Hello,

We build small CNC routers for model makers and sign shops. We need a water-cooled milling spindle for them, about 200 a year. The ones we buy now fail from dust in the bearings.

It should give at least 0.7 kW at 24,000 rpm, all day, with short engraving runs at up to 27,000 rpm. Our inverter supplies three phases at 230 V and up to 600 Hz, and reads a PTC thermistor. The cable has a nine-pin M15 plug. Customers own ER20 collets (DIN 6499, shanks to 13 mm) and M24 x 1 mini clamping nuts. The heaviest cuts put 150 N on the nose, sideways or along the axis. The collet seat should run true within 0.01 mm.

The spindle hangs nose down and must fit a space 85 mm wide, 90 mm deep and 240 mm long, connections included but not hoses, cable plug or clamping nut. It may weigh 4 kg. It bolts by a flat back to either of two plates. One has four M6 clearance holes on 50 x 100 mm and two 5 mm dowels 80 mm apart on the centre line. The other is bolted from the front: M5 threads lean inwards at 25 degrees, in two rows 80 mm apart, 47 mm across at the surface. Both patterns share one centre.

Each machine has a pump giving 1.5 l/min of inhibited water-glycol at up to 3 bar, through 8 mm hose. There is no compressed air. Dust and splashes call for IP54. All outside metal must be earthed, with 0.1 ohm at most to the plug.

Our service people must be able to change bearings without disturbing the winding or the water circuit.

We can pay 900 euro each, and no more than 5,000 euro for tooling in all. You will know the usual precision machine shops, with turning, milling, grinding and sheet work, and suppliers for castings, mouldings, forgings, heat treatment, finishing and motor winding.

Regards

---

**What the cut and the machine ask for**

I design for 0.8 kW at 24,000 rpm, which is 800 / (2π × 400) = 0.32 Nm, and for a top speed of 30,000 rpm. The nose load is 200 N sideways or along the axis, a third above the customer's worst cut. I estimate 200 W of losses, to be tested.

**Decisions**

1. **The motor's shaft carries the tool.** A belt drive would put a motor beside the spindle. Even placed corner to corner in the 85 x 90 mm space, with 3 mm walls, a 53 mm stator and 47 mm bearings can have their axes only 45 mm apart, and they need 53 mm. The collet cone is ground in the same shaft as the bearing seats, so no joint adds run-out.

2. **Two poles.** At 24,000 rpm a two-pole motor needs 400 Hz plus slip. Four poles would need 800 Hz, and the inverter stops at 600 Hz.

3. **An induction motor with a built-up copper cage.** The rotor is 30 mm in diameter and 46 mm long, with a 0.25 mm air gap. The shear stress it must produce is 0.32 / (2π × 0.015² × 0.046) = 4.9 kPa, which is modest for a cooled motor. A die-cast cage needs a die, and I keep the 5,000 euro for fixtures. Instead, 22 copper rods are upset in the core and brazed into two turned rings. The stator has 18 slots.

4. **Water in the solid wall.** The housing's four sides have about 0.047 m² of surface. At 10 W/m²K, still air would need a rise of 200 / 0.47 = 430 K, so the water is needed. A jacket sleeve round the stator would fit, but its seals would stand between water and winding. I drill the housing instead. Two parallel 5 mm loops run along one side, across the back and along the other side, level with the stator. A leaking plug then drips outside. At 1.5 l/min plain water would warm by 200 / (0.025 × 4,190) = 1.9 K, and the glycol mix by little more.

5. **The drillings set the width.** Across the stator I need 53 + 2 × (3 wall + 5 drilling + 3 wall) = 75 mm. The back gets 3 mm more as a mounting pad, so the depth is 78 mm. The feed drillings lean 15 degrees forward as they go down. They meet the lower loop 22 mm in front of the axis, so the side legs pass the full middle of the stator.

6. **A fixed pair of bearings at the nose and a sliding one at the rear.** With one front bearing, a 200 N thrust up the shaft would overcome the 50 N rear spring and the tool would shift. Two 7005 bearings stand back to back, 5 mm apart, and hold thrust both ways. They lie 47 mm behind the nose tip on average, and the rear bearing lies at 153 mm. A 200 N side load puts 200 × 47 / 106 = 89 N on the rear bearing and 289 N on the pair.

7. **A rear bearing that passes through the stator.** The 71902 is 28 mm outside and the stator bore is 30.5 mm. The complete shaft can therefore be drawn out forwards, leaving winding and water circuit alone. A 7002 has the same 15 mm bore but is 32 mm outside and would not pass.

8. **Steel between bearings and aluminium.** An aluminium seat of 28 mm grows about 28 × 11.5e-6 × 40 = 0.013 mm more than the bearing over 40 K. A shrunk-in alloy steel carrier about halves that at the rear. At the wet end the carrier is stainless steel.

9. **A nose seal that touches nothing.** A rubber lip on the 24 mm nose would rub at π × 0.024 × 400 = 30 m/s, and there is no air to blow the seal clear. Dirt instead meets a 0.25 mm gap round the shaft nut, then a catch groove with three drains, then five stepped gaps of 0.25 mm radially and 0.5 mm axially. The steps are widest toward the nose, so spin throws liquid back out.

10. **Two bolt patterns in one back.** Four M6 holes, 12 mm deep, and two 5 H7 dowel holes serve the plain plate. Four 5.5 mm holes at 25 degrees, with their heads sunk in the sides, serve the other.

11. **Earth by wire and bare joints.** Anodising insulates. One 0.75 mm² lead runs from the connector to the housing and a second from housing to cap, with every ring lug on a toothed washer that bites into the metal. The front cover, coolant plugs, connector shell and hose fittings have no lead, and through anodising they would touch earthed metal only by chance. Their threads, the plugs' holes and rims, and the cover's screw seats are therefore finished bare after anodising. The connector's O-ring, the fittings' sealing rings, retaining compound round the plugs and silicone over the front screws keep splashes out of these joints.

**How each piece is made at 200 a year**

- Housing: 6061-T6, milled from sawn bar, turned, drilled, anodised, seats honed. The plug holes are reamed and the threads for front and cap screws cut after anodising. The 54, 53 and 34 mm seats step down toward the rear, so one clamping reaches all three from the front. No casting tool is needed.
- Cap: milled from 6061-T6 plate and anodised, with the connector and port threads cut afterwards.
- Shaft: 31CrMoV9, turned, milled, nitrided and ground. Relief grooves beside the bearing seats, 2 mm wide at the front and 0.9 mm at the rear, let the grinding wheel run out.
- Carriers, cover, nut, labyrinth rings, retainer, thrust washer, end rings, balance rings and plugs: turned, then drilled, milled or ground where needed. After anodising, the cover's screw seats are cut bare and the plugs' rims ground bare.
- Spacers: 100Cr6, hardened and ground. The inner one is ground last, about 0.008 mm longer than the outer, to set the preload.
- Cores: M270-35A sheet, cut, stacked and ground to fit. Cage bars: sawn copper rod.
- Slot insulation: cut and folded aramid paper.
- Bearing shield: laser-cut 1 mm stainless sheet.
- Bought: sealed, greased bearings, wave spring, O-rings, screws, G1/8 push-in fittings, connector and a 130 °C PTC sensor. Catalogue parts serve the price.

**From bare shaft to closed spindle**

1. Push the bars through the rotor core, upset them, braze on the end rings and grind the rotor.
2. Line and wind the stator, wedge the slots, add the sensor and impregnate.
3. Shrink balance rings and rotor on the shaft. Fit front bearings, spacers, carrier, labyrinth and nut, then the rear bearing and its retainer.
4. Spin this unit at 36,000 rpm and balance it complete.
5. Press six plugs into the empty housing and test it at 6 bar.
6. Heat the housing to 140 °C. Its 53 mm seat grows about 53 × 23.6e-6 × 120 = 0.15 mm, more than the stator's 0.08 mm interference. Shrink in rear carrier and stator.
7. At 60 °C, slide in the shaft unit from the front, screw on the cover and fill its screw recesses with silicone.
8. From the rear, fit thrust washer, spring and shield.
9. Wire the earths and connector, then fit O-rings, cap and fittings.
10. Test for leaks, insulation and earth continuity, and run in.

**Check against the brief**

- Power: designed for 0.8 kW against 0.7 kW; to be tested on a brake, all day.
- Inverter: met; 27,000 rpm needs 450 Hz plus slip against 600 Hz, and the sensor is a PTC thermistor.
- Speed: to be tested on the whole unit in the overspeed run. The bearings are rated for 40,000 and 50,000 rpm against 27,000.
- Space: met, 75 x 78 x 212.5 mm over the connector against 85 x 90 x 240 mm.
- Mass: met, about 3.5 kg against 4 kg. My own target of 3.2 kg is missed.
- Nose load: met for the shaft's strength. The worst shaft section is the 18 mm rotor seat, at 89 × 82.5 / 573 = 13 MPa. Tripled for the step and the shrink fit, that is 39 MPa, against the roughly 400 MPa that 31CrMoV9 bears in rotating bending. Bearing life and stiffness at the tool are to be tested.
- Run-out of 0.01 mm: to be tested.
- Collets, clamping nut, plug, hose and both plates: met. The nose has the 8 degree ER20 cone, a 13.5 mm bore for 13 mm shanks and an M24 x 1 thread. The socket is a nine-pin M15, and the fittings take 8 mm hose. The M6 holes stand at 50 x 100 mm and the dowels 80 mm apart. The slanted rows, also 80 mm apart, come out 75 - 2 × 30 × tan 25° = 47 mm across, round the same centre.
- Coolant: to be tested. Flow depends on cross-drillings meeting cleanly inside the wall, so every housing needs a flow check as well as the 6 bar test.
- IP54: to be tested.
- Earth: missed for the turning nose, whose only path is through the rear bearing. Before release the nose needs a sliding earth contact, which the model still lacks. Its place, spring load and wear at speed have to be worked out, and its wear dust must be kept from bearings and wiring. The nose must then measure 0.1 ohm or less to the plug, both at rest and turning.
- Earth of the fixed parts: to be tested, each for 0.1 ohm at most to the plug. Two leads of 0.1 m have 0.0175 × 0.2 / 0.75 = 0.005 ohm and one stainless M3 front screw has 0.72 × 0.014 / 5 = 0.002 ohm, which leaves about 0.09 ohm for the bare joints.
- Bearing change: met without touching winding or water circuit. The price is that the housing must be warmed, the inner spacer and cover fitted to the new bearings, and the shaft unit balanced again.
- Price: not costed. Bar stock, drilled cooling, the built-up cage and catalogue bearings serve it and the tooling limit. Quotes for 200 a year still have to be added up against 900 euro, and those for fixtures against 5,000 euro.

One more weak spot: front preload rises as the shaft warms, from 70 N to an estimated 210 N at top speed. Bearing temperature in the first long runs must confirm this. The front carrier is another: warming by 40 K takes about 54 × 6.4e-6 × 40 = 0.014 mm of its press, which is 0.015 mm but can be as little as 0.015 - 2 × 0.004 = 0.007 mm within tolerance. It can then sit loose in its seat, and whether the screwed flange alone holds it under the 289 N side load must be tested warm. The carrier's spigot therefore has to be ground larger, for a nominal press of more than 0.014 + 2 × 0.004 = 0.022 mm, and its bore opened to suit.

design.py (build123d, millimetres) builds the pieces and their assembly, and ends with product, the parts list, where each made piece names the folder of its shop programs. Its other words: bodies: what moves as one, the first standing still; joins: how the copies of a body hold; joints: a tree, each at 0 in the pose drawn; after: joints that move first; order: each copy with the way it comes from, and how far; show: about six seconds of the product at work; stands: false if it is held, hung or bolted down; mounted: what a wall, door or bench holds; part_of: the larger machine; in_place: wound, tied or threaded where it sits; yearly: how many are made in a year; spec: the ratings, loads, sizes and flows of such a product; harnesses: wires and cables with their ends, holds and runs, cut to length; tolerances: datums, sizes and fits that matter, by piece. Part 1 of 2:

FILE: design.py
"""Liquid-cooled ER20 motor spindle: 0.8 kW, 230 V, two poles, rated at 24,000 rpm, 30,000 at most."""
import math

from build123d import *


# Housing. Heights named _Z count from its front face, toward the cap.
OVERHANG = 19.5  # nose tip to that face
WIDTH, HEIGHT, BACK_PAD = 75, 155.5, 3  # square but for the pad
HALF = WIDTH / 2
BACK = HALF + BACK_PAD  # axis to the mounting face
FACET_TOP, FACET_FOOT = 4.5, 11  # tapered facets on the front corners
CORNER_Z = 25.5  # where the facets on the back corners begin
CONE_D, CONE_ANGLE = 70, 33
MOUNT_X, MOUNT_Z, MOUNT_PITCH, MOUNT_ANGLE = 10.5, 48.5, 80, 25  # slanted bolt holes
MOUNT_D, MOUNT_RECESS = 5.5, 10  # for M5 ISO 4762, into a plate tapped at the same slant
MOUNT_SEAT = 18  # middle of the mouth to the bolt's seat
TRIM, TRIM_DEPTH = 0.8, 0.6  # each mouth's feather edge is cut back to a land
TRIM_W, TRIM_FLANK, TRIM_TIP = 8.6, 10, 2.6  # width and radii of that cut
PAD_ACROSS, PAD_ALONG, PAD_TAP, PAD_DRILL = 50, 100, 12, 15  # four M6 square to the mounting face, for a plain Z plate
DOWEL_D, DOWEL_DEPTH = 5, 8  # H7 for ISO 8734 dowels
SIDE_PITCH, SIDE_Z, SIDE_TAP, SIDE_DRILL = 35, 7.5, 4.5, 6  # accessory holes
CHAMBER_D, WALL_Z, ROOM_Z, ROOM_D = 51, 127, 140, 50  # motor chamber, rear wall, wiring room
WINDOW_CIRCLE, WINDOW_W, WINDOW_ARC = 44, 5, 40  # two windows for the leads in that wall
PHASE_ANGLE, SENSOR_ANGLE, EARTH_ANGLE = 128, 232, 10
KEY_PLACE, KEY_D, KEY_L, KEY_PROUD, KEY_HOLE = (-28, 15), 3, 8, 3, 3.2  # ISO 2338 pin: the cap seats one way only

# Coolant: a leaning drilling from each fitting, joined by two drilled loops round the stator
COOLANT_D, FEED_Y, FEED_LEAN = 5, 31.5, 15
LOOP_R, OVERRUN = 32, 4  # axis to each leg of a loop; how far a drilling runs past the middle of the next
PLUG_D, PLUG_L, PLUG_SEAT, PLUG_PRESS = 6, 3.5, 3.6, 0.04

# Screws and seals
CLEARANCE = {3: 3.4, 4: 4.5, 5: 5.5}
TAP_DRILL = {3: 2.5, 4: 3.3, 5: 4.2, 6: 5}
TAP_DEPTH, DRILL_DEPTH = 9, 11
FRONT_CIRCLE, FRONT_SCREWS = 60, 6
REAR_CIRCLE, REAR_ANGLES = 42.5, (75, 180, 285)
CORD, GLAND, GROOVE_W = 1.5, 1.15, 2  # O-ring cord, its height when squeezed, groove width
COOLANT_SEAL_D, SOCKET_SEAL_D = 9, 17.8
RAMP, RAMP_L = 1, 1.2  # lead-in for an O-ring, a carrier or a bearing: on the diameter, long

# Bearings: bore, outside, width, corner, ball, balls
FRONT_BEARING = (25, 47, 12, 0.6, 6.38, 15)  # 7005
REAR_BEARING = (15, 28, 7, 0.3, 3.97, 13)  # 71902: it passes through the stator, so the shaft goes in and out complete
FRONT_BORE, FRONT_OD, FRONT_W = FRONT_BEARING[:3]
REAR_BORE, REAR_OD, REAR_W = REAR_BEARING[:3]
SLIP, RING_PLAY = 0.04, 0.006  # play of standing rings, and of those that turn with the shaft
SMALL_BAND, LARGE_BAND = [-0.003, 0.003], [-0.004, 0.004]  # on ground and honed seats, to 30 across and over it
RELIEF, RELIEF_W, REAR_RELIEF_W = 0.5, 2, 0.9  # run-out grooves for threads and grinding wheels

# Front end
COVER_D, COVER_PROUD = 68.5, 1.5
COVER_T, COVER_SPIGOT, COVER_SINK_D, COVER_SINK = 6, 2, 6.5, 3.3
NIP = 0.02  # of the cover on the outer rings, set last, by facing its spigot to suit
CARRIER_D, FLANGE_T, SHOULDER_D, JACK_D = 54, 4, 42, 4
LIP_BORE, LIP_T, LIP_GAP = 30.5, 3, 1  # the lip roofs the bearings against the motor chamber
NUT_D, NUT_H, NUT_PITCH = 36, 7, 0.75  # M25 x 0.75, set with thread lock
PIN_D, PIN_DEPTH, PIN_CIRCLE, PIN_HOLES = 3, 3, 30.5, 4  # for a face spanner
MAZE_D, MAZE_STEP, MAZE_H, MAZE_GAP = (40, 35.5, 31), 2, 6.5, 0.5  # labyrinth steps
CATCH_D, CATCH_W, DRAIN_D, DRAIN_CIRCLE, DRAINS = 44, 2, 2.5, 41, 3  # drained catch groove in the cover
SPACER_H, INNER_SPACER_D, OUTER_SPACER_BORE = 5, 31, 40
INNER_SPACER_H = SPACER_H + 0.008  # ground to suit the fit of the inner rings, for a preload of 70 N as mounted
CARRIER_SPIGOT, CARRIER_BORE = CARRIER_D + 0.015, FRONT_OD + 0.012  # tight in its honed seat, which closes the bore by 0.007
CARRIER_Z = COVER_T - COVER_PROUD
RECESS_Z = CARRIER_Z + FLANGE_T
MAZE_Z = CARRIER_Z + COVER_SPIGOT
SPACER_Z = MAZE_Z + MAZE_H + FRONT_W
COLLAR_Z = SPACER_Z + SPACER_H + FRONT_W
CARRIER_SEAT = COLLAR_Z - CARRIER_Z
CARRIER_H = CARRIER_SEAT + LIP_T

# Motor
STACK_Z, STACK_H = 62, 46
STATOR_D, STATOR_SHRINK, AIR_GAP = 53, 0.08, 0.25  # still tight with the housing at 100 C
SLOTS, TOOTH_W, SLOT_IN, SLOT_OUT, SLOT_MOUTH = 18, 2, 15.9, 21.5, 1.5
TIP_R, ROOT_R = 0.4, 0.8  # corners of a slot, at its mouth and its floor
LINER_T, LINER_CUFF, WEDGE_T, WEDGE_W = 0.2, 2, 0.4, 2.9
LINER_L = STACK_H + 2 * LINER_CUFF
HEAD_BORE, HEAD_D, HEAD_H = 33.5, 48, 13  # winding heads, with their phase paper and glass tape
HEAD_TOP = STACK_H + LINER_CUFF + HEAD_H
SENSOR_D, SENSOR_H, SENSOR_DEPTH, LEAD_CIRCLE = 2.5, 7, 5.5, 41
SENSOR_Z = STACK_Z + HEAD_TOP - SENSOR_DEPTH
ROTOR_D, ROTOR_BORE, ROTOR_SHRINK = 30, 18, 0.03  # core and end rings alike, still tight at 110 C and top speed
STATOR_BORE = ROTOR_D + 2 * AIR_GAP
BARS, BAR_CIRCLE = 22, 26  # 22 bars suit 18 slots and two poles without skew
BAR_WIRE, BAR_D, BAR_HOLE = 2.3, 2.4, 2.5  # as pushed in; as upset to fill the core's holes; brazing holes in the end rings
END_RING_H = 6
BAR_L = STACK_H + 2 * END_RING_H
BALANCE_D, BALANCE_H, BALANCE_SHRINK = 29, 5, 0.04  # still tight at 110 C and top speed
CAGE_Z = STACK_Z - END_RING_H

# Rear end
REAR_Z = 130  # underside of the rear bearing
WAVE_OD, WAVE_ID, WAVE_T, WAVE_H = 27.5, 22.5, 0.35, 2  # 2.9 high when free, 50 N as fitted
WASHER_D, WASHER_BORE, WASHER_T = 27.9, 22.5, 5
CUP_D, HUB_D, EAR_D, EAR_W = 34, 35, 49, 7  # rear carrier
SHIELD_T = 1
RETAINER_D, RETAINER_H, RETAINER_RECESS, SINK_D = 19, 5.5, 2, 11.2
CUP_SPIGOT, CUP_BORE = CUP_D + 0.02, REAR_OD + 0.02  # shrunk in, which closes the bore by 0.009; the outer ring slides as the shaft warms
WASHER_Z = REAR_Z + REAR_W
WAVE_Z = WASHER_Z + WASHER_T
SHIELD_Z = WAVE_Z + WAVE_H
CUP_SEAT, CUP_H = ROOM_Z - WALL_Z, SHIELD_Z - WALL_Z
LUG_T, TOOTHED_BORE, TOOTHED_D, TOOTHED_T = 0.8, 3.2, 6, 0.4  # earth lug, and the washer that bites into the metal under it

# Shaft. Heights named _AT count from the nose tip. The nose is an ER20 mini chuck, DIN 6499.
NOSE_D, NOSE_PITCH, NOSE_L, NECK_D = 24, 1, 12, 22.7
HEX_AF, HEX_L = 21, 6
ER_MOUTH, ER_ANGLE = 20, 8
SHANK_D, SHANK_DEPTH = 13.5, 42  # room for shanks to 13
ER_DEPTH = (ER_MOUTH - SHANK_D) / 2 / math.tan(math.radians(ER_ANGLE))
COLLAR_D, COLLAR_H, WAIST_D = 29.5, 4, 24
NUT_AT, SEAT_AT, COLLAR_AT = OVERHANG + MAZE_Z - NUT_H, OVERHANG + MAZE_Z + 0.5, OVERHANG + COLLAR_Z
ROTOR_AT, ROTOR_END = OVERHANG + CAGE_Z - BALANCE_H, OVERHANG + CAGE_Z + BAR_L + BALANCE_H
REAR_AT = OVERHANG + REAR_Z
FRONT_SEAT, REAR_SEAT, ROTOR_SEAT = FRONT_BORE + 0.002, REAR_BORE + 0.005, ROTOR_BORE + ROTOR_SHRINK  # light press, k5, shrunk
RING_BORE = FRONT_SEAT + RING_PLAY
SHAFT_L = REAR_AT + REAR_W + RETAINER_RECESS - 0.3  # the ground journal runs on, and centres the retainer
FLATS_AF, FLATS_AT = 16, ROTOR_END + 2  # hold the shaft while its nut is torqued
SHAFT_RELIEFS = [(23.8, SEAT_AT - RELIEF_W / 2, RELIEF_W), (FRONT_BORE - RELIEF, COLLAR_AT - RELIEF_W / 2, RELIEF_W),
                 (REAR_BORE - RELIEF, REAR_AT + REAR_RELIEF_W / 2, REAR_RELIEF_W)]
END_TAP, END_DRILL, CENTRE_D = 10, 13, 7  # M5 and the centre in the rear end

# Cap
CAP_H, CAP_BEVEL = 13, 9
CAP_SCREW_PITCH, CAP_SINK_D, CAP_SEAT = 60, 8, 5.5
SPIGOT_H, SPIGOT_PLAY, POCKET_D, ROOF_T = 5, 0.1, 44, 8
CAP_EARTH, CAP_EARTH_TAP, CAP_EARTH_DRILL = (8, -16), 5.6, 6.5  # M3 under the roof
FITTING_Y = 30  # inlet and outlet stand in line
PORT_D, PORT_PITCH, PORT_CORE, PORT_TAP, PORT_DEPTH = 9.73, 0.907, 8.8, 8.5, 10.5  # G1/8, ISO 228
SOCKET_X = 14.5
SOCKET_D, SOCKET_PITCH = 14, 1  # M14 x 1
CAP_TOP_Z = HEIGHT + CAP_H
ROOF_Z = CAP_TOP_Z - ROOF_T

# Push-in fittings and motor connector
FITTING_D, FITTING_H, FITTING_THREAD, HOSE_D = 13.2, 18.7, 6, 8
RELEASE_D, RELEASE_H, RELEASE = 14.2, 3, 0.8  # release collar
SHELL_D, MOUTH_D, CONNECTOR_H, PIN_RING = 19, 14.3, 24.5, 8

UP, DOWN = (Align.CENTER, Align.CENTER, Align.MIN), (Align.CENTER, Align.CENTER, Align.MAX)
SIDES = (-1, 1)
MOUNT_ROWS = (MOUNT_Z, MOUNT_Z + MOUNT_PITCH)
CAP_SCREWS = [(x * CAP_SCREW_PITCH / 2, y * CAP_SCREW_PITCH / 2) for x in SIDES for y in SIDES]
CAP_OUTLINE = [(HALF, -HALF), (HALF, HALF), (FACET_TOP - HALF, HALF), (-HALF, HALF - FACET_TOP),
               (-HALF, FACET_TOP - HALF), (FACET_TOP - HALF, -HALF)]
FACETS = [Plane((FACET_FOOT - HALF, s * HALF, 0), z_dir=(-1, s, (FACET_TOP - FACET_FOOT) / HEIGHT)) for s in SIDES]
FACETS += [Plane((BACK, s * HALF, CORNER_Z), z_dir=(1, s, -1)) for s in SIDES]
MOUNT_SEATS = [Plane((MOUNT_X, s * HALF, z), z_dir=Vector(-1, 0, 0).rotate(Axis.Z, -s * MOUNT_ANGLE)).offset(-MOUNT_SEAT)
               for s in SIDES for z in MOUNT_ROWS]
TRIM_X = MOUNT_X + MOUNT_RECESS / 2 / math.sin(math.radians(MOUNT_ANGLE)) + TRIM
SIDE_HOLES = [Plane((x * SIDE_PITCH / 2, s * HALF, SIDE_Z), z_dir=(0, s, 0)) for s in SIDES for x in SIDES]
PAD_HOLES = [Plane((BACK, s * PAD_ACROSS / 2, MOUNT_Z + (MOUNT_PITCH + k * PAD_ALONG) / 2), z_dir=(1, 0, 0)) for s in SIDES for k in SIDES]

# Coolant drillings: (mouth, depth). Each loop runs along one side, across the back and along the other side.
LOOP_LEVELS = (STACK_Z + STACK_H / 4, STACK_Z + 3 * STACK_H / 4)
FEED_UP = Vector(0, 0, 1).rotate(Axis.Y, FEED_LEAN)
FEEDS = [(Plane((0, s * FEED_Y, HEIGHT), z_dir=FEED_UP), (HEIGHT - LOOP_LEVELS[0]) / FEED_UP.Z + OVERRUN) for s in SIDES]
LOOPS = [(Plane((BACK, s * LOOP_R, z), z_dir=(1, 0, 0)), BACK + (HEIGHT - z) * FEED_UP.X / FEED_UP.Z + OVERRUN) for s in SIDES for z in LOOP_LEVELS]
LOOPS += [(Plane((LOOP_R, HALF, z), z_dir=(0, 1, 0)), HALF + LOOP_R + 0.5) for z in LOOP_LEVELS]


def polar(circle, angle):
    return circle / 2 * math.cos(math.radians(angle)), circle / 2 * math.sin(math.radians(angle))


def bolt_circle(circle, count, start=0):
    return [polar(circle, start + 360 * k / count) for k in range(count)]


def ring(bore, outside, height, edge=0.3):
    return [(bore, 0, edge), (outside, 0, edge), (outside, height, edge), (bore, height, edge)]


def groove(land, root, middle, width):
    return [(land, middle - width / 2), (root, middle - width / 2), (root, middle + width / 2), (land, middle + width / 2)]


REAR_SCREWS = [polar(REAR_CIRCLE, angle) for angle in REAR_ANGLES]
EARTH_POINTS = [polar(REAR_CIRCLE, s * EARTH_ANGLE) for s in SIDES]  # one for the connector's lead, one for the cap's

# Sections of the turned pieces: (diameter, height, chamfer), up the outside and down the inside
HOUSING_BORE = [
    (COVER_D + 0.2, 0), (COVER_D + 0.2, RECESS_Z), (CARRIER_D + RAMP, RECESS_Z), (CARRIER_D, RECESS_Z + RAMP_L),
    (CARRIER_D, STACK_Z - 3), (STATOR_D, STACK_Z - 1),
    (STATOR_D, STACK_Z + STACK_H), (CHAMBER_D, STACK_Z + STACK_H), (CHAMBER_D, WALL_Z), (CUP_D, WALL_Z, 0.3),
    (CUP_D, ROOM_Z, 0.5), (ROOM_D, ROOM_Z), (ROOM_D, HEIGHT - RAMP_L), (ROOM_D + RAMP, HEIGHT)]
SHAFT = [
    (ER_MOUTH, 0), (NOSE_D, 0, 0.8), (NOSE_D, NOSE_L), (NECK_D, NOSE_L + 1), (NECK_D, NOSE_L + 3), (NOSE_D, NOSE_L + HEX_L),
    (NOSE_D, NUT_AT), (FRONT_BORE, NUT_AT + 0.5), (FRONT_BORE, SEAT_AT - RELIEF_W), (FRONT_SEAT, SEAT_AT), (FRONT_SEAT, COLLAR_AT),
    (COLLAR_D, COLLAR_AT, 0.3), (COLLAR_D, COLLAR_AT + COLLAR_H), (WAIST_D, ROTOR_AT), (ROTOR_SEAT, ROTOR_AT),
    (ROTOR_SEAT, ROTOR_END), (ROTOR_BORE - 0.2, ROTOR_END + 1), (ROTOR_BORE - 0.2, REAR_AT),
    (REAR_SEAT, REAR_AT), (REAR_SEAT, SHAFT_L, 0.5), (0, SHAFT_L), (0, SHANK_DEPTH), (SHANK_D, SHANK_DEPTH), (SHANK_D, ER_DEPTH)]
COVER = [
    (NUT_D + MAZE_GAP, 0, 0.3), (COVER_D, 0, 1.2), (COVER_D, COVER_T, 0.3), (FRONT_OD - SLIP, COVER_T),
    (FRONT_OD - SLIP, COVER_T + COVER_SPIGOT + NIP, 0.3), (SHOULDER_D, COVER_T + COVER_SPIGOT + NIP), (NUT_D + MAZE_GAP, COVER_T)]
FRONT_CARRIER = [
    (CARRIER_BORE, 0, 0.5), (COVER_D - 0.5, 0, 0.3), (COVER_D - 0.5, FLANGE_T, 0.5), (CARRIER_SPIGOT, FLANGE_T),
    (CARRIER_SPIGOT, CARRIER_H, 1), (LIP_BORE, CARRIER_H, 0.3), (LIP_BORE, CARRIER_SEAT + LIP_GAP), (SHOULDER_D, CARRIER_SEAT + LIP_GAP),
    (SHOULDER_D, CARRIER_SEAT), (CARRIER_BORE, CARRIER_SEAT)]
REAR_CARRIER = [
    (CUP_BORE + RAMP, 0), (CUP_SPIGOT, 0, 0.5), (CUP_SPIGOT, CUP_SEAT), (EAR_D, CUP_SEAT, 0.3), (EAR_D, CUP_H, 0.3),
    (CUP_BORE, CUP_H, 0.3), (CUP_BORE, RAMP_L)]
MAZE_INNER = [
    (RING_BORE, 0, 0.3), (MAZE_D[0], 0), (MAZE_D[0], MAZE_STEP), (MAZE_D[1], MAZE_STEP), (MAZE_D[1], 2 * MAZE_STEP),
    (MAZE_D[2], 2 * MAZE_STEP), (MAZE_D[2], MAZE_H, 0.3), (RING_BORE, MAZE_H, 0.3)]
MAZE_OUTER = [
    (MAZE_D[0] + MAZE_GAP, 0), (FRONT_OD - SLIP, 0, 0.3), (FRONT_OD - SLIP, MAZE_H, 0.3), (SHOULDER_D, MAZE_H),
    (SHOULDER_D - 1, MAZE_H - MAZE_GAP), (MAZE_D[2] + MAZE_GAP, MAZE_H - MAZE_GAP),
    *[(d + MAZE_GAP, z + MAZE_GAP) for d, z in reversed(MAZE_INNER[2:6])]]
RETAINER = [
    (REAR_SEAT + RING_PLAY, 0, 0.2), (RETAINER_D, 0, 0.2), (RETAINER_D, RETAINER_H, 0.5), (SINK_D, RETAINER_H),
    (CLEARANCE[5], RETAINER_H - (SINK_D - CLEARANCE[5]) / 2), (CLEARANCE[5], RETAINER_RECESS), (REAR_SEAT + RING_PLAY, RETAINER_RECESS)]
PLUG = [(0, 0), (PLUG_D - 0.2, 0), (PLUG_D + PLUG_PRESS, 0.5), (PLUG_D + PLUG_PRESS, PLUG_L), (0, PLUG_L)]
THRUST_WASHER = ring(WASHER_BORE, WASHER_D, WASHER_T, 0.2)
SHAFT_NUT = ring(FRONT_BORE, NUT_D, NUT_H)
INNER_SPACER = ring(RING_BORE, INNER_SPACER_D, INNER_SPACER_H)
OUTER_SPACER = ring(OUTER_SPACER_BORE, FRONT_OD - SLIP, SPACER_H)
BALANCE_RING = ring(ROTOR_SEAT - BALANCE_SHRINK, BALANCE_D, BALANCE_H, 0.5)
END_RING = ring(ROTOR_BORE, ROTOR_D, END_RING_H, 0.2)
FITTING = [
    (COOLANT_D, -FITTING_THREAD), (PORT_D, -FITTING_THREAD, 0.5), (PORT_D, 0), (12.5, 0), (12.5, 2), (FITTING_D, 2.3), (FITTING_D, 15, 0.4),
    (11, 15), (11, FITTING_H, 0.3), (9.8, FITTING_H), (9.8, 13), (HOSE_D + 0.2, 13), (HOSE_D + 0.2, 3), (COOLANT_D, 3)]
RELEASE_COLLAR = [
    (HOSE_D + 0.2, -4), (9.7, -4), (9.7, RELEASE), (RELEASE_D, RELEASE, 0.2), (RELEASE_D, RELEASE_H, 0.4), (HOSE_D + 0.2, RELEASE_H)]
CONNECTOR = [
    (0, -ROOF_T), (SOCKET_D, -ROOF_T, 0.5), (SOCKET_D, 0), (SHELL_D, 0), (SHELL_D, 8.7), (15, 9), (15, 12), (SHELL_D, 12, 0.3),
    (SHELL_D, 13.3, 0.3), (17, 13.3), (17, 14), (MOUTH_D, 14), (MOUTH_D, CONNECTOR_H, 0.3), (MOUTH_D - 2, CONNECTOR_H), (MOUTH_D - 2, 15), (0, 15)]


def chamfered(section):
    """A section's points, with each chamfered corner as two."""
    points = []
    for before, (d, z, *edge), after in zip(section[-1:] + section, section, section[1:] + section[:1]):
        if not edge:
            points.append((d, z))
            continue
        for near in (before, after):
            way = Vector((near[0] - d) / 2, near[1] - z).normalized() * edge[0]
            points.append((d + 2 * way.X, z + way.Y))
    return points


def turned(section):
    with BuildPart() as piece:
        with BuildSketch(Plane.XZ):
            Polygon(*[(d / 2, z) for d, z in chamfered(section)], align=None)
        revolve(axis=Axis.Z)
    return piece.part


def tapped(size, thread=TAP_DEPTH, drilled=DRILL_DEPTH):
    """Blind tapped holes at the current locations."""
    Cylinder(size / 2, thread, align=DOWN, mode=Mode.SUBTRACT)
    Cylinder(TAP_DRILL[size] / 2, drilled, align=DOWN, mode=Mode.SUBTRACT)


def reamed(size, depth):
    """Blind reamed holes at the current locations."""
    CounterBoreHole(size / 2 - 0.1, size / 2, depth, depth + 1)


def trim_outline():
    """An oval with its tip at the origin."""
    with BuildSketch() as oval:
        with Locations((0, TRIM_W / 2 - TRIM_FLANK)):
            Circle(TRIM_FLANK)
        with Locations((0, TRIM_FLANK - TRIM_W / 2)):
            Circle(TRIM_FLANK, mode=Mode.INTERSECT)
        fillet(oval.vertices(), TRIM_TIP)
    return Pos(-oval.sketch.bounding_box().max.X) * oval.sketch


def make_housing():
    with BuildPart() as housing:
        with Locations((BACK_PAD / 2, 0)):
            Box(WIDTH + BACK_PAD, WIDTH, HEIGHT, align=UP)
        chamfer(housing.edges().group_by(Axis.Z)[-1].sort_by(Axis.X)[-1], BACK_PAD)
        for facet in FACETS:
            split(bisect_by=facet, keep=Keep.BOTTOM)
        rise = (WIDTH - CONE_D / 2) * math.tan(math.radians(CONE_ANGLE))
        add(turned([(CONE_D, 0), (2 * WIDTH, 0), (2 * WIDTH, rise)]), mode=Mode.SUBTRACT)
        add(turned([(0, 0), *HOUSING_BORE, (0, HEIGHT)]), mode=Mode.SUBTRACT)
        for mouth, depth in FEEDS + LOOPS:
            with Locations(mouth):
                Cylinder(COOLANT_D / 2, depth, align=DOWN, mode=Mode.SUBTRACT)
        with Locations(*[mouth.origin for mouth, _ in FEEDS]):
            Cylinder(COOLANT_SEAL_D / 2, GLAND, align=DOWN, mode=Mode.SUBTRACT)
        with Locations(*[mouth for mouth, _ in LOOPS]):
            reamed(PLUG_D, PLUG_SEAT)
        with Locations(*PAD_HOLES):
            tapped(6, PAD_TAP, PAD_DRILL)
        with Locations(*MOUNT_SEATS):
            Cylinder(MOUNT_RECESS / 2, HALF, align=UP, mode=Mode.SUBTRACT)
            Cylinder(MOUNT_D / 2, HALF, align=DOWN, mode=Mode.SUBTRACT)
        with BuildSketch(*[Plane((TRIM_X, s * HALF, z), (1, 0, 0), (0, s, 0)) for s in SIDES for z in MOUNT_ROWS]):
            add(trim_outline())
        extrude(amount=-TRIM_DEPTH, mode=Mode.SUBTRACT)
        with Locations(*[Plane((BACK, 0, z), z_dir=(1, 0, 0)) for z in MOUNT_ROWS]):
            reamed(DOWEL_D, DOWEL_DEPTH)
        with Locations(*SIDE_HOLES):
            tapped(3, SIDE_TAP, SIDE_DRILL)
        with Locations(*[Plane((*p, RECESS_Z), z_dir=(0, 0, -1)) for p in bolt_circle(FRONT_CIRCLE, FRONT_SCREWS)]):
            tapped(3)
        with Locations((0, 0, ROOM_Z)), Locations(*REAR_SCREWS, *EARTH_POINTS):
            tapped(3)
        with BuildSketch(Plane.XY.offset(WALL_Z)):
            for angle in (PHASE_ANGLE, SENSOR_ANGLE):
                SlotArc(Edge.make_circle(WINDOW_CIRCLE / 2, start_angle=angle - WINDOW_ARC / 2, end_angle=angle + WINDOW_ARC / 2), WINDOW_W)
        extrude(amount=ROOM_Z - WALL_Z, mode=Mode.SUBTRACT)
        with Locations((*KEY_PLACE, HEIGHT)):
            reamed(KEY_D, KEY_L - KEY_PROUD)
        with Locations(*[(*p, HEIGHT) for p in CAP_SCREWS]):
            tapped(4)
    return housing.part


def make_cap():
    with BuildPart() as cap:
        with BuildSketch():
            Polygon(*CAP_OUTLINE, align=None)
        extrude(amount=CAP_H)
        for wall in [f for f in cap.faces() if abs(f.normal_at().X) > 0.5]:  # 45 degree bevels, but not on the two sides
            foot = (wall.center().X, wall.center().Y, CAP_H - CAP_BEVEL)
            split(bisect_by=Plane(foot, z_dir=wall.normal_at() + Vector(0, 0, 1)), keep=Keep.BOTTOM)
        Cylinder((ROOM_D - SPIGOT_PLAY) / 2, SPIGOT_H, align=DOWN)
        chamfer(cap.edges().sort_by(Axis.Z)[0], 0.5)
        add(turned(groove(ROOM_D, ROOM_D - 2 * GLAND, -SPIGOT_H / 2, GROOVE_W)), mode=Mode.SUBTRACT)
        with Locations((0, 0, CAP_H - ROOF_T)):
            Cylinder(POCKET_D / 2, CAP_H, align=DOWN, mode=Mode.SUBTRACT)
        with Locations(Plane((*CAP_EARTH, CAP_H - ROOF_T), z_dir=(0, 0, -1))):
            tapped(3, CAP_EARTH_TAP, CAP_EARTH_DRILL)
        with Locations(*[(*p, CAP_H) for p in CAP_SCREWS]):
            CounterBoreHole(CLEARANCE[4] / 2, CAP_SINK_D / 2, CAP_H - CAP_SEAT)
        with Locations((SOCKET_X, 0, CAP_H)):
            CounterBoreHole(SOCKET_D / 2, SOCKET_SEAL_D / 2, GLAND, ROOF_T)
        with Locations(*[(0, s * FITTING_Y, CAP_H) for s in SIDES]):
            CounterBoreHole(PORT_CORE / 2, PORT_D / 2, PORT_TAP, PORT_DEPTH)
        with Locations(*[(0, s * FEED_Y) for s in SIDES]):
            Hole(COOLANT_D / 2)
        with Locations(KEY_PLACE):
            Cylinder(KEY_HOLE / 2, KEY_PROUD + 1, align=UP, mode=Mode.SUBTRACT)
    return cap.part


def make_shaft():
    with BuildPart() as shaft:
        add(turned(SHAFT))
        for relief in SHAFT_RELIEFS:
            add(turned(groove(COLLAR_D, *relief)), mode=Mode.SUBTRACT)
        with BuildSketch(Plane.XY.offset(NOSE_L)):  # spanner flats
            Circle(NOSE_D)
            RegularPolygon(HEX_AF / 2, 6, major_radius=False, rotation=30, mode=Mode.SUBTRACT)
        extrude(amount=HEX_L, mode=Mode.SUBTRACT)
        with BuildSketch(Plane.XY.offset(FLATS_AT)):
            Circle(NOSE_D)
            Rectangle(FLATS_AF, NOSE_D, mode=Mode.SUBTRACT)
        extrude(amount=HEX_L, mode=Mode.SUBTRACT)
        with Locations((0, 0, SHAFT_L)):
            CounterSinkHole(TAP_DRILL[5] / 2, CENTRE_D / 2, END_DRILL, 60)
            tapped(5, END_TAP, END_DRILL)
    return shaft.part


def make_front_cover():
    with BuildPart() as cover:
        add(turned(COVER))
        add(turned(groove(NUT_D, CATCH_D, COVER_T / 2, CATCH_W)), mode=Mode.SUBTRACT)
        with Locations(Rot(180, 0, 0)), PolarLocations(FRONT_CIRCLE / 2, FRONT_SCREWS):
            CounterBoreHole(CLEARANCE[3] / 2, COVER_SINK_D / 2, COVER_SINK)
        with PolarLocations(DRAIN_CIRCLE / 2, DRAINS):
            Cylinder(DRAIN_D / 2, COVER_T / 2, align=UP, mode=Mode.SUBTRACT)
    return cover.part


def make_front_carrier():
    with BuildPart() as carrier:
        add(turned(FRONT_CARRIER))
        add(turned(groove(SHOULDER_D, FRONT_OD + RELIEF, CARRIER_SEAT - RELIEF_W / 2, RELIEF_W)), mode=Mode.SUBTRACT)
        with PolarLocations(FRONT_CIRCLE / 2, FRONT_SCREWS):
            Hole(CLEARANCE[3] / 2)
        with PolarLocations(FRONT_CIRCLE / 2, 2, 90):  # tapped jacking holes
            Hole(JACK_D / 2)
    return carrier.part


def make_shaft_nut():
    with BuildPart() as nut:
        add(turned(SHAFT_NUT))
        with PolarLocations(PIN_CIRCLE / 2, PIN_HOLES):
            Cylinder(PIN_D / 2, PIN_DEPTH, align=UP, mode=Mode.SUBTRACT)
    return nut.part


def make_labyrinth_inner_ring():
    return turned(MAZE_INNER)


def make_labyrinth_outer_ring():
    return turned(MAZE_OUTER)


def make_inner_spacer():
    return turned(INNER_SPACER)


def make_outer_spacer():
    return turned(OUTER_SPACER)


def make_balance_ring():
    return turned(BALANCE_RING)


def make_retainer():
    return turned(RETAINER)


def make_coolant_plug():
    return turned(PLUG)


def slot_half(radius):
    """Half the width of a stator slot between two parallel-sided teeth."""
    return radius * math.tan(math.pi / SLOTS) - TOOTH_W / 2 / math.cos(math.pi / SLOTS)


def slot_section(inset=0):
    narrow, wide = slot_half(SLOT_IN), slot_half(SLOT_OUT)
    with BuildSketch() as slot:
        Polygon((SLOT_IN, -narrow), (SLOT_OUT, -wide), (SLOT_OUT, wide), (SLOT_IN, narrow), align=None)
        fillet(slot.vertices().group_by(Axis.X)[0], TIP_R)
        fillet(slot.vertices().group_by(Axis.X)[-1], ROOT_R)
        if inset:
            offset(amount=-inset)
    return slot.sketch


def make_stator_core(bore=STATOR_BORE, outside=STATOR_D + STATOR_SHRINK):
    with BuildPart() as core:
        with BuildSketch():
            Circle(outside / 2)
            Circle(bore / 2, mode=Mode.SUBTRACT)
            slot = slot_section()
            with PolarLocations(0, SLOTS):
                add(slot, mode=Mode.SUBTRACT)
            with PolarLocations(SLOT_IN, SLOTS):
                Rectangle(3, SLOT_MOUTH, mode=Mode.SUBTRACT)
        extrude(amount=STACK_H)
    return core.part


def make_slot_liner():
    with BuildPart() as liner:
        with BuildSketch():
            add(slot_section())
            add(slot_section(LINER_T), mode=Mode.SUBTRACT)
            with Locations((SLOT_IN, 0)):  # open at the slot's mouth, where the coils are drawn in
                Rectangle(1, SLOT_MOUTH, mode=Mode.SUBTRACT)
        extrude(amount=LINER_L)
    return liner.part


def make_slot_wedge():
    with BuildPart() as wedge:
        with Locations((SLOT_IN + LINER_T + WEDGE_T / 2, 0)):  # behind the liner's two lips
            Box(WEDGE_T, WEDGE_W, LINER_L, align=UP)
    return wedge.part


def make_winding():
    slot = split(slot_section(LINER_T), Plane.YZ.offset(SLOT_IN + LINER_T + WEDGE_T))
    with BuildPart() as winding:
        with BuildSketch(Plane.XZ):
            with Locations((HEAD_BORE / 2, -LINER_CUFF - HEAD_H), (HEAD_BORE / 2, STACK_H + LINER_CUFF)):
                RectangleRounded((HEAD_D - HEAD_BORE) / 2, HEAD_H, 2, align=Align.MIN)
        revolve(axis=Axis.Z)
        with BuildSketch(Plane.XY.offset(STACK_H / 2)), PolarLocations(0, SLOTS):
            add(slot)
        extrude(amount=(STACK_H + HEAD_H) / 2, both=True)
        with Locations((*polar(LEAD_CIRCLE, SENSOR_ANGLE), HEAD_TOP)):
            Hole(SENSOR_D / 2, SENSOR_DEPTH)
    return winding.part


def make_rotor_core(bore=ROTOR_BORE, outside=ROTOR_D):
    with BuildPart() as core:
        Cylinder(outside / 2, STACK_H, align=UP)
        Hole(bore / 2)
        with PolarLocations(BAR_CIRCLE / 2, BARS):
            Hole(BAR_D / 2)
    return core.part


def make_cage_bar():
    with BuildPart() as bar:
        Cylinder(BAR_D / 2, BAR_L, align=UP)
    return bar.part


def make_end_ring():
    with BuildPart() as end_ring:
        add(turned(END_RING))
        with PolarLocations(BAR_CIRCLE / 2, BARS):
            Hole(BAR_HOLE / 2)
    return end_ring.part


def eared_outline():
    """Three ears for screws; the leads and the earth lugs lie between them."""
    with BuildSketch() as outline:
        Circle(HUB_D / 2)
        with Locations(*[Location(p, angle) for p, angle in zip(REAR_SCREWS, REAR_ANGLES)]):
            Rectangle(EAR_W + 3, EAR_W)
        fillet([v for v in outline.vertices() if abs(math.hypot(v.X, v.Y) - HUB_D / 2) < 0.01 and abs(v.Y) > 1], 3.5)
        Circle(EAR_D / 2, mode=Mode.INTERSECT)
        with Locations(*REAR_SCREWS):
            Circle(CLEARANCE[3] / 2, mode=Mode.SUBTRACT)
    return outline.sketch


def make_rear_carrier():
    with BuildPart() as carrier:
        add(turned(REAR_CARRIER))
        extrude(eared_outline(), CUP_H, mode=Mode.INTERSECT)
    return carrier.part


def make_bearing_shield():
    with BuildPart() as shield:
        extrude(eared_outline(), SHIELD_T)
    return shield.part


def make_thrust_washer():
    return turned(THRUST_WASHER)


# Bought parts
def make_outer_ring(bore, outside, width, corner, ball, balls):
    mean = (bore + outside) / 4
    back, front = mean + 0.2 * ball, mean + 0.47 * ball
    with BuildPart() as race:
        with BuildSketch(Plane.XZ):  # the high shoulder, the bearing's back, lies on z = 0
            Polygon((back, 0), (outside / 2, 0), (outside / 2, width), (front, width), (front, width / 2), (back, width / 2), align=None)
            with Locations((mean, width / 2)):
                Circle(0.52 * ball, mode=Mode.SUBTRACT)
            with Locations((mean + 0.15 * ball, 0.5), (mean + 0.15 * ball, width - 0.5)):  # non-contact seals
                Rectangle(0.8 * ball, 0.5)
        revolve(axis=Axis.Z)
        chamfer(race.edges().filter_by(GeomType.CIRCLE).group_by(SortBy.RADIUS)[-1], corner)
    return race.part


def make_inner_ring(bore, outside, width, corner, ball, balls):
    mean = (bore + outside) / 4
    with BuildPart() as race:
        with BuildSketch(Plane.XZ):
            Polygon((bore / 2, 0), (mean - 0.3 * ball, 0), (mean - 0.3 * ball, width), (bore / 2, width), align=None)
            with Locations((mean, width / 2)):  # cage
                Rectangle(0.24 * ball, 0.68 * width)
        revolve(axis=Axis.Z)
        chamfer(race.edges().filter_by(GeomType.CIRCLE).group_by(SortBy.RADIUS)[0], corner)
        with Locations((0, 0, width / 2)), PolarLocations(mean, balls):  # balls and cage turn with this ring
            Sphere(ball / 2)
    return race.part


def make_wave_spring():
    rise = (WAVE_H - WAVE_T) / 2
    rims = [Edge.make_spline([(*polar(d, a), rise + rise * math.cos(math.radians(3 * a))) for a in range(0, 360, 10)], periodic=True)
            for d in (WAVE_ID, WAVE_OD)]
    with BuildPart() as spring:
        extrude(Face.make_surface_from_curves(*rims), amount=WAVE_T, dir=(0, 0, 1))
    return spring.part


def make_fitting():
    with BuildPart() as fitting:
        add(turned(FITTING))
        with BuildSketch():  # driven by a key from inside
            RegularPolygon(2.6, 6, major_radius=False)
        extrude(amount=3, both=True, mode=Mode.SUBTRACT)
    return fitting.part


def make_release_collar():
    return turned(RELEASE_COLLAR)


def make_connector():
    with BuildPart() as socket:
        add(turned(CONNECTOR))
        with Locations((0, 0, 1)), PolarLocations(10.5, 12, 15):  # flutes
            Cylinder(1.6, 8, align=UP, mode=Mode.SUBTRACT)
        with Locations((0, 0, 10.3)), PolarLocations(7.5, 4, 30):  # bayonet lugs
            Box(2.6, 6, 1.7, align=UP)
        with Locations((0, 0, 14)), PolarLocations(7.1, 6):  # guide ribs
            Box(1.2, 2.5, 6.5, align=UP)
        with Locations((0, 0, 15)), Locations((0, 0), *bolt_circle(PIN_RING, 8)):  # nine pins
            Cylinder(0.5, 7, align=UP)
    return socket.part


def make_sensor():
    return turned([(0, 0), (SENSOR_D, 0), (SENSOR_D, SENSOR_H), (0, SENSOR_H)])


def make_o_ring(bore):
    with BuildPart() as o_ring:
        Torus((bore + CORD) / 2, CORD / 2)
    return o_ring.part


def make_cap_screw(size, length):
    head, key = {3: (5.5, 2.5), 4: (7, 3)}[size]
    with BuildPart() as screw:
        add(turned([(0, -length), (size, -length, 0.4), (size, 0), (head, 0), (head, size, 0.3), (0, size)]))
        with BuildSketch(Plane.XY.offset(size)):
            RegularPolygon(key / 2, 6, major_radius=False)
        extrude(amount=-0.55 * size, mode=Mode.SUBTRACT)
    return screw.part


def make_retainer_screw():
    with BuildPart() as screw:
        add(turned([(0, -12), (5, -12, 0.5), (5, -3.1), (SINK_D, 0), (0, 0)]))
        with BuildSketch():
            RegularPolygon(1.5, 6, major_radius=False)
        extrude(amount=-2.2, mode=Mode.SUBTRACT)
    return screw.part


def make_cap_pin():
    return turned([(0, 0), (KEY_D, 0, 0.3), (KEY_D, KEY_L, 0.3), (0, KEY_L)])


def make_earth_washer():
    return turned(ring(TOOTHED_BORE, TOOTHED_D, TOOTHED_T, 0.05))


def point(z, xy=(0, 0)):
    return [*xy, OVERHANG + z]


def at(z, xy=(0, 0), flip=False):
    return Location(tuple(point(z, xy)), (180 * flip, 0, 0))

if __name__ == "__main__":
    front_outer, front_inner = make_outer_ring(*FRONT_BEARING), make_inner_ring(*FRONT_BEARING)
    liner, wedge, plug = make_slot_liner(), make_slot_wedge(), make_coolant_plug()
    bar, end_ring, balance_ring = make_cage_bar(), make_end_ring(), make_balance_ring()
    slots = [at(STACK_Z - LINER_CUFF) * Rot(0, 0, 360 * k / SLOTS) for k in range(SLOTS)]
    back_to_back = [at(SPACER_Z, flip=True), at(SPACER_Z + SPACER_H)]
    earths, cap_earth = [at(ROOM_Z, p) for p in EARTH_POINTS], at(ROOF_Z, CAP_EARTH, True)
    assembly = Compound(children=[
        at(0) * make_housing(),  # Housing-1
        *[at(0) * Location(mouth.offset(-PLUG_SEAT)) * plug for mouth, _ in LOOPS],  # Coolant plug
        at(HEIGHT + KEY_PROUD - KEY_L, KEY_PLACE) * make_cap_pin(),  # Cap pin-1
        at(HEIGHT) * make_cap(),  # Cap-1
        at(-OVERHANG) * make_shaft(),  # Shaft-1
        at(-COVER_PROUD) * make_front_cover(),  # Front cover-1
        at(CARRIER_Z) * make_front_carrier(),  # Front carrier-1
        at(MAZE_Z - NUT_H) * make_shaft_nut(),  # Shaft nut-1
        at(MAZE_Z) * make_labyrinth_inner_ring(),  # Labyrinth inner ring-1
        at(MAZE_Z) * make_labyrinth_outer_ring(),  # Labyrinth outer ring-1
        *[place * front_outer for place in back_to_back],  # Front bearing outer ring
        *[place * front_inner for place in back_to_back],  # Front bearing inner ring
        at(SPACER_Z) * make_inner_spacer(),  # Inner spacer-1
        at(SPACER_Z) * make_outer_spacer(),  # Outer spacer-1
        at(STACK_Z) * make_stator_core(),  # Stator core-1
        *[place * liner for place in slots],  # Slot liner
        *[place * wedge for place in slots],  # Slot wedge
        at(STACK_Z) * make_winding(),  # Winding-1
        at(SENSOR_Z, polar(LEAD_CIRCLE, SENSOR_ANGLE)) * make_sensor(),  # Temperature sensor-1
        at(STACK_Z) * make_rotor_core(),  # Rotor core-1
        *[at(CAGE_Z, p) * bar for p in bolt_circle(BAR_CIRCLE, BARS)],  # Cage bar
        *[at(z) * end_ring for z in (CAGE_Z, STACK_Z + STACK_H)],  # End ring
        *[at(z) * balance_ring for z in (CAGE_Z - BALANCE_H, CAGE_Z + BAR_L)],  # Balance ring
        at(WALL_Z) * make_rear_carrier(),  # Rear carrier-1
        at(WAVE_Z) * make_wave_spring(),  # Wave spring-1
        at(WASHER_Z) * make_thrust_washer(),  # Thrust washer-1
        at(WASHER_Z, flip=True) * make_outer_ring(*REAR_BEARING),  # Rear bearing outer ring-1
        at(WASHER_Z, flip=True) * make_inner_ring(*REAR_BEARING),  # Rear bearing inner ring-1
        at(WASHER_Z) * make_retainer(),  # Retainer-1
        at(WASHER_Z + RETAINER_H) * make_retainer_screw(),  # Retainer screw-1
        at(SHIELD_Z) * make_bearing_shield(),  # Bearing shield-1
        *[at(SHIELD_Z + SHIELD_T, p) * make_cap_screw(3, 12) for p in REAR_SCREWS],  # Rear screw
        *[at(COVER_SINK - COVER_PROUD, p, True) * make_cap_screw(3, 14) for p in bolt_circle(FRONT_CIRCLE, FRONT_SCREWS)],  # Front screw
        *[at(HEIGHT + CAP_SEAT, p) * make_cap_screw(4, 12) for p in CAP_SCREWS],  # Cap screw
        *[place * make_earth_washer() for place in (*earths, cap_earth)],  # Earth washer
        *[place * Pos(Z=TOOTHED_T + LUG_T) * make_cap_screw(3, 8) for place in earths],  # Earth screw
        cap_earth * Pos(Z=TOOTHED_T + LUG_T) * make_cap_screw(3, 6),  # Cap earth screw-1
        *[at(HEIGHT - GLAND / 2, (0, s * FEED_Y)) * make_o_ring(COOLANT_SEAL_D - 2 * CORD) for s in SIDES],  # Coolant O-ring
        at(HEIGHT - SPIGOT_H / 2) * make_o_ring(ROOM_D - 2 * CORD),  # Cap O-ring-1
        at(CAP_TOP_Z - GLAND / 2, (SOCKET_X, 0)) * make_o_ring(SOCKET_D),  # Connector O-ring-1
        at(CAP_TOP_Z, (SOCKET_X, 0)) * make_connector(),  # Connector-1
        *[at(CAP_TOP_Z, (0, s * FITTING_Y)) * make_fitting() for s in SIDES],  # Fitting
        *[at(CAP_TOP_Z + FITTING_H, (0, s * FITTING_Y)) * make_release_collar() for s in SIDES],  # Release collar
    ])


def made(name, material, finish, **more):
    return {name: {"folder": name.lower().replace(" ", "_"), "material": material, "finish": finish, **more}}


def bought(name, material, finish, grams, **more):
    return {"bought": name, "material": material, "finish": finish, "grams": grams, **more}


def thread(male, d, pitch, start, end):
    return {"male": male, "d": d, "pitch": pitch, "from": [0, 0, start], "to": [0, 0, end]}


def seats(*features):
    """Tolerances of round seats on a piece's axis: (diameter, height, band)."""
    return {"features": [{"at": [0, 0, z], "d": d, "size": band} for d, z, band in features]}


def copies(name, count):
    return [f"{name}-{k + 1}" for k in range(count)]


def contacts(*names):
    """Wire ends in the connector's solder cups, each under a shrink sleeve."""
    pins = {name: point(ROOF_Z, (SOCKET_X + x, y)) for name in names for x, y in [polar(PIN_RING, PINS[name])]}
    return {"on": "Connector-1", "by": "solder", "at": pins[names[len(names) // 2]], "out": [0, 0, -1], "pins": pins}


def lug(screw, place, out, row):
    return {"on": screw, "by": "ring M3", "at": place, "out": out, "row": [0, 0, row]}


def window(angle):
    """A bead of silicone holds the sleeved leads in their window."""
    return {"window": {"by": "glue", "on": "Housing-1", "at": point(ROOM_Z - 2, polar(WINDOW_CIRCLE, angle)), "along": [0, 0, 1]}}


def coil(start_z, end_z, start, end):
    """Spare lead lies coiled in the wiring room, beside the connector."""
    return [point(start_z + (end_z - start_z) * (angle - start) / (end - start), (x - 5, y))
            for angle in range(start, end + 1, 60) for x, y in [polar(26, angle)]]


def from_rear(travel, *names):
    return {"put": list(names), "from": [0, 0, 1], "travel": travel}


def from_front(travel, *names):
    return {"put": list(names), "from": [0, 0, -1], "travel": travel}


SEALED = "15 deg, P4, 2RZ non-contact seals, greased for life"
BEARING_7005 = f"angular contact bearing 7005, 25 x 47 x 12, {SEALED}, ceramic balls, matched, light preload, 40000 rpm"
BEARING_71902 = f"angular contact bearing 71902, 15 x 28 x 7, {SEALED}, 50000 rpm"
PUSH_IN = "push-in fitting G1/8 with sealing ring, 8 mm tube, straight, round body, for water, 10 bar"
PINS = {"PE": 0, "U": 45, "V": 90, "W": 135, "T1": 270, "T2": 315}  # angles on the pin ring: earth or two spare places part phases and sensor

product = {
    "name": "Liquid-cooled ER20 motor spindle",
    "yearly": 200,
    "part_of": "CNC router",
    "stands": False,
    "mounted": ["Housing-1"],
    "pieces": {  # the ER20 collet and its mini nut are tooling, put on with the cutter
        **made("Housing", "aluminium 6061-T6", "black anodised"),
        **made("Coolant plug", "aluminium 6061-T6", "black anodised"),
        **made("Cap", "aluminium 6061-T6", "grey anodised"),
        **made("Shaft", "nitriding steel 31CrMoV9", "ground steel", threads=[
            thread(True, NOSE_D, NOSE_PITCH, 0, NOSE_L), thread(True, FRONT_BORE, NUT_PITCH, NUT_AT, SEAT_AT - RELIEF_W)]),
        **made("Front cover", "aluminium 6061-T6", "black anodised"),
        **made("Front carrier", "stainless steel 303", "stainless steel"),
        **made("Shaft nut", "stainless steel 303", "stainless steel", threads=[thread(False, FRONT_BORE, NUT_PITCH, 0, NUT_H)]),
        **made("Labyrinth inner ring", "stainless steel 303", "stainless steel"),
        **made("Labyrinth outer ring", "stainless steel 303", "stainless steel"),
        **made("Inner spacer", "bearing steel 100Cr6", "ground steel"),
        **made("Outer spacer", "bearing steel 100Cr6", "ground steel"),
        **made("Stator core", "electrical steel M270-35A", "dark steel"),
        **made("Slot liner", "aramid paper", "cream paper"),
        **made("Slot wedge", "aramid paper", "cream paper"),
        **made("Winding", "copper winding", "copper"),
        **made("Rotor core", "electrical steel M270-35A", "dark steel"),
        **made("Cage bar", "copper ETP", "copper", set=True),
        **made("End ring", "copper CuCr1Zr", "copper"),
        **made("Balance ring", "brass C360", "brass"),
        **made("Rear carrier", "alloy steel 42CrMo4", "blackened steel"),
        **made("Thrust washer", "stainless steel 303", "stainless steel"),
        **made("Retainer", "stainless steel 303", "stainless steel"),
        **made("Bearing shield", "stainless steel 304", "stainless steel"),
        "Front bearing outer ring": bought(BEARING_7005, "bearing steel 100Cr6", "ground steel", 35),
        "Front bearing inner ring": bought(BEARING_7005, "bearing steel 100Cr6", "ground steel", 34),  # with its ceramic balls
        "Rear bearing outer ring": bought(BEARING_71902, "bearing steel 100Cr6", "ground steel", 7),
        "Rear bearing inner ring": bought(BEARING_71902, "bearing steel 100Cr6", "ground steel", 9),
        "Wave spring": bought("wave spring washer for bearing 6001, 27.5 x 22.5 x 0.35, 50 N", "spring steel", "bright steel", 0.54, flexible=True),
        "Fitting": bought(PUSH_IN, "brass", "nickel", 12, threads=[thread(True, PORT_D, PORT_PITCH, 0, -FITTING_THREAD)]),
        "Release collar": bought(PUSH_IN, "pom", "#3f7fe0 plastic", 0.4),
        "Connector": bought("circular motor connector M15, 9 pins, straight panel socket, 630 V, 14 A, IP67", "zinc", "nickel", 25,
                            threads=[thread(True, SOCKET_D, SOCKET_PITCH, 0, -ROOF_T)]),
        "Temperature sensor": bought("PTC thermistor 130 C with leads, 2.5 x 7", "ceramic", "blue plastic", 0.2),
        "Earth washer": bought("toothed lock washer DIN 6797 A, 3.2 x 6 x 0.4", "spring steel", "zinc steel", 0.05),
        "Earth screw": {"bought": "ISO4762 M3x8", "finish": "zinc steel"},
        "Cap earth screw": {"bought": "ISO4762 M3x6", "finish": "zinc steel"},
        "Cap pin": {"bought": "ISO2338 3x8", "finish": "stainless steel"},
        "Rear screw": {"bought": "ISO4762 M3x12"},  # rear, front and cap screws go in with thread lock
        "Front screw": {"bought": "ISO4762 M3x14", "finish": "stainless steel"},
        "Cap screw": {"bought": "ISO4762 M4x12", "finish": "stainless steel"},
        "Retainer screw": {"bought": "ISO10642 M5x12"},
        "Coolant O-ring": {"bought": "ORING 6x1.5", "material": "rubber FKM"},
        "Cap O-ring": {"bought": "ORING 47x1.5", "material": "rubber FKM"},
        "Connector O-ring": {"bought": "ORING 14x1.5", "material": "rubber FKM"},
    },
    "tolerances": {
        "Shaft": seats((FRONT_SEAT, OVERHANG + SPACER_Z, SMALL_BAND), (ROTOR_SEAT, OVERHANG + STACK_Z, SMALL_BAND),
                       (REAR_SEAT, REAR_AT + REAR_W / 2, SMALL_BAND)),
        "Housing": seats((CARRIER_D, SPACER_Z, LARGE_BAND), (STATOR_D, STACK_Z + STACK_H / 2, "JS7"), (CUP_D, REAR_Z, LARGE_BAND)),
        "Front carrier": seats((CARRIER_SPIGOT, CARRIER_H / 2, LARGE_BAND), (CARRIER_BORE, CARRIER_H / 2, LARGE_BAND)),
        "Rear carrier": seats((CUP_SPIGOT, CUP_SEAT / 2, LARGE_BAND), (CUP_BORE, CUP_SEAT / 2, SMALL_BAND)),
        "Stator core": seats((STATOR_D + STATOR_SHRINK, STACK_H / 2, "js5")),
        "Balance ring": seats((ROTOR_SEAT - BALANCE_SHRINK, BALANCE_H / 2, "JS7")),
    },
    "bodies": {
        "frame": ["Housing-1"],
        "rotor": ["Shaft-1", "Shaft nut-1", "Labyrinth inner ring-1", "Inner spacer-1", *copies("Front bearing inner ring", 2),
                  "Rotor core-1", *copies("Cage bar", BARS), *copies("End ring", 2), *copies("Balance ring", 2),
                  "Rear bearing inner ring-1", "Retainer-1", "Retainer screw-1"],
        "inlet collar": ["Release collar-1"],
        "outlet collar": ["Release collar-2"],
    },
    "joins": [
        *[[name, "Housing-1", "press"] for name in ("Stator core-1", "Rear carrier-1")],  # shrunk in, with the housing at 140 C
        ["Front carrier-1", "Housing-1", "press"],  # slides in with the housing at 60 C, and is jacked out
        *[[name, "Housing-1", "press"] for name in [*copies("Coolant plug", len(LOOPS)), "Cap pin-1"]],  # with retaining compound
        *[[name, "Shaft-1", "press"] for name in ["Rotor core-1", *copies("End ring", 2), *copies("Balance ring", 2)]],  # shrunk on
        *[[name, "Shaft-1", "press"] for name in [*copies("Front bearing inner ring", 2), "Rear bearing inner ring-1"]],
        *[[name, "Rotor core-1", "crimp"] for name in copies("Cage bar", BARS)],  # upset until they fill their holes
        *[[name, end, "braze"] for name in copies("Cage bar", BARS) for end in copies("End ring", 2)],
        *[[name, other, "glue"] for name in copies("Slot liner", SLOTS) for other in ("Stator core-1", "Winding-1")],  # varnish
        *[[name, "Winding-1", "glue"] for name in [*copies("Slot wedge", SLOTS), "Temperature sensor-1"]],
        *[[name, "Shaft-1", "glue"] for name in ("Shaft nut-1", "Retainer screw-1")],  # thread lock
        *[[name, "Cap-1", "glue"] for name in ["Connector-1", *copies("Fitting", 2)]],  # thread lock; sealant keeps the ports' threads dry
    ],
    "joints": [
        {"name": "spindle", "type": "hinge", "on": "frame", "moves": "rotor", "at": point(SPACER_Z), "axis": [0, 0, -1]},
        *[{"name": f"{port} release", "type": "slide", "on": "frame", "moves": f"{port} collar", "axis": [0, 0, -1], "range": [0, RELEASE],
           "at": point(CAP_TOP_Z + FITTING_H, (0, s * FITTING_Y))} for port, s in zip(("inlet", "outlet"), SIDES)],
    ],
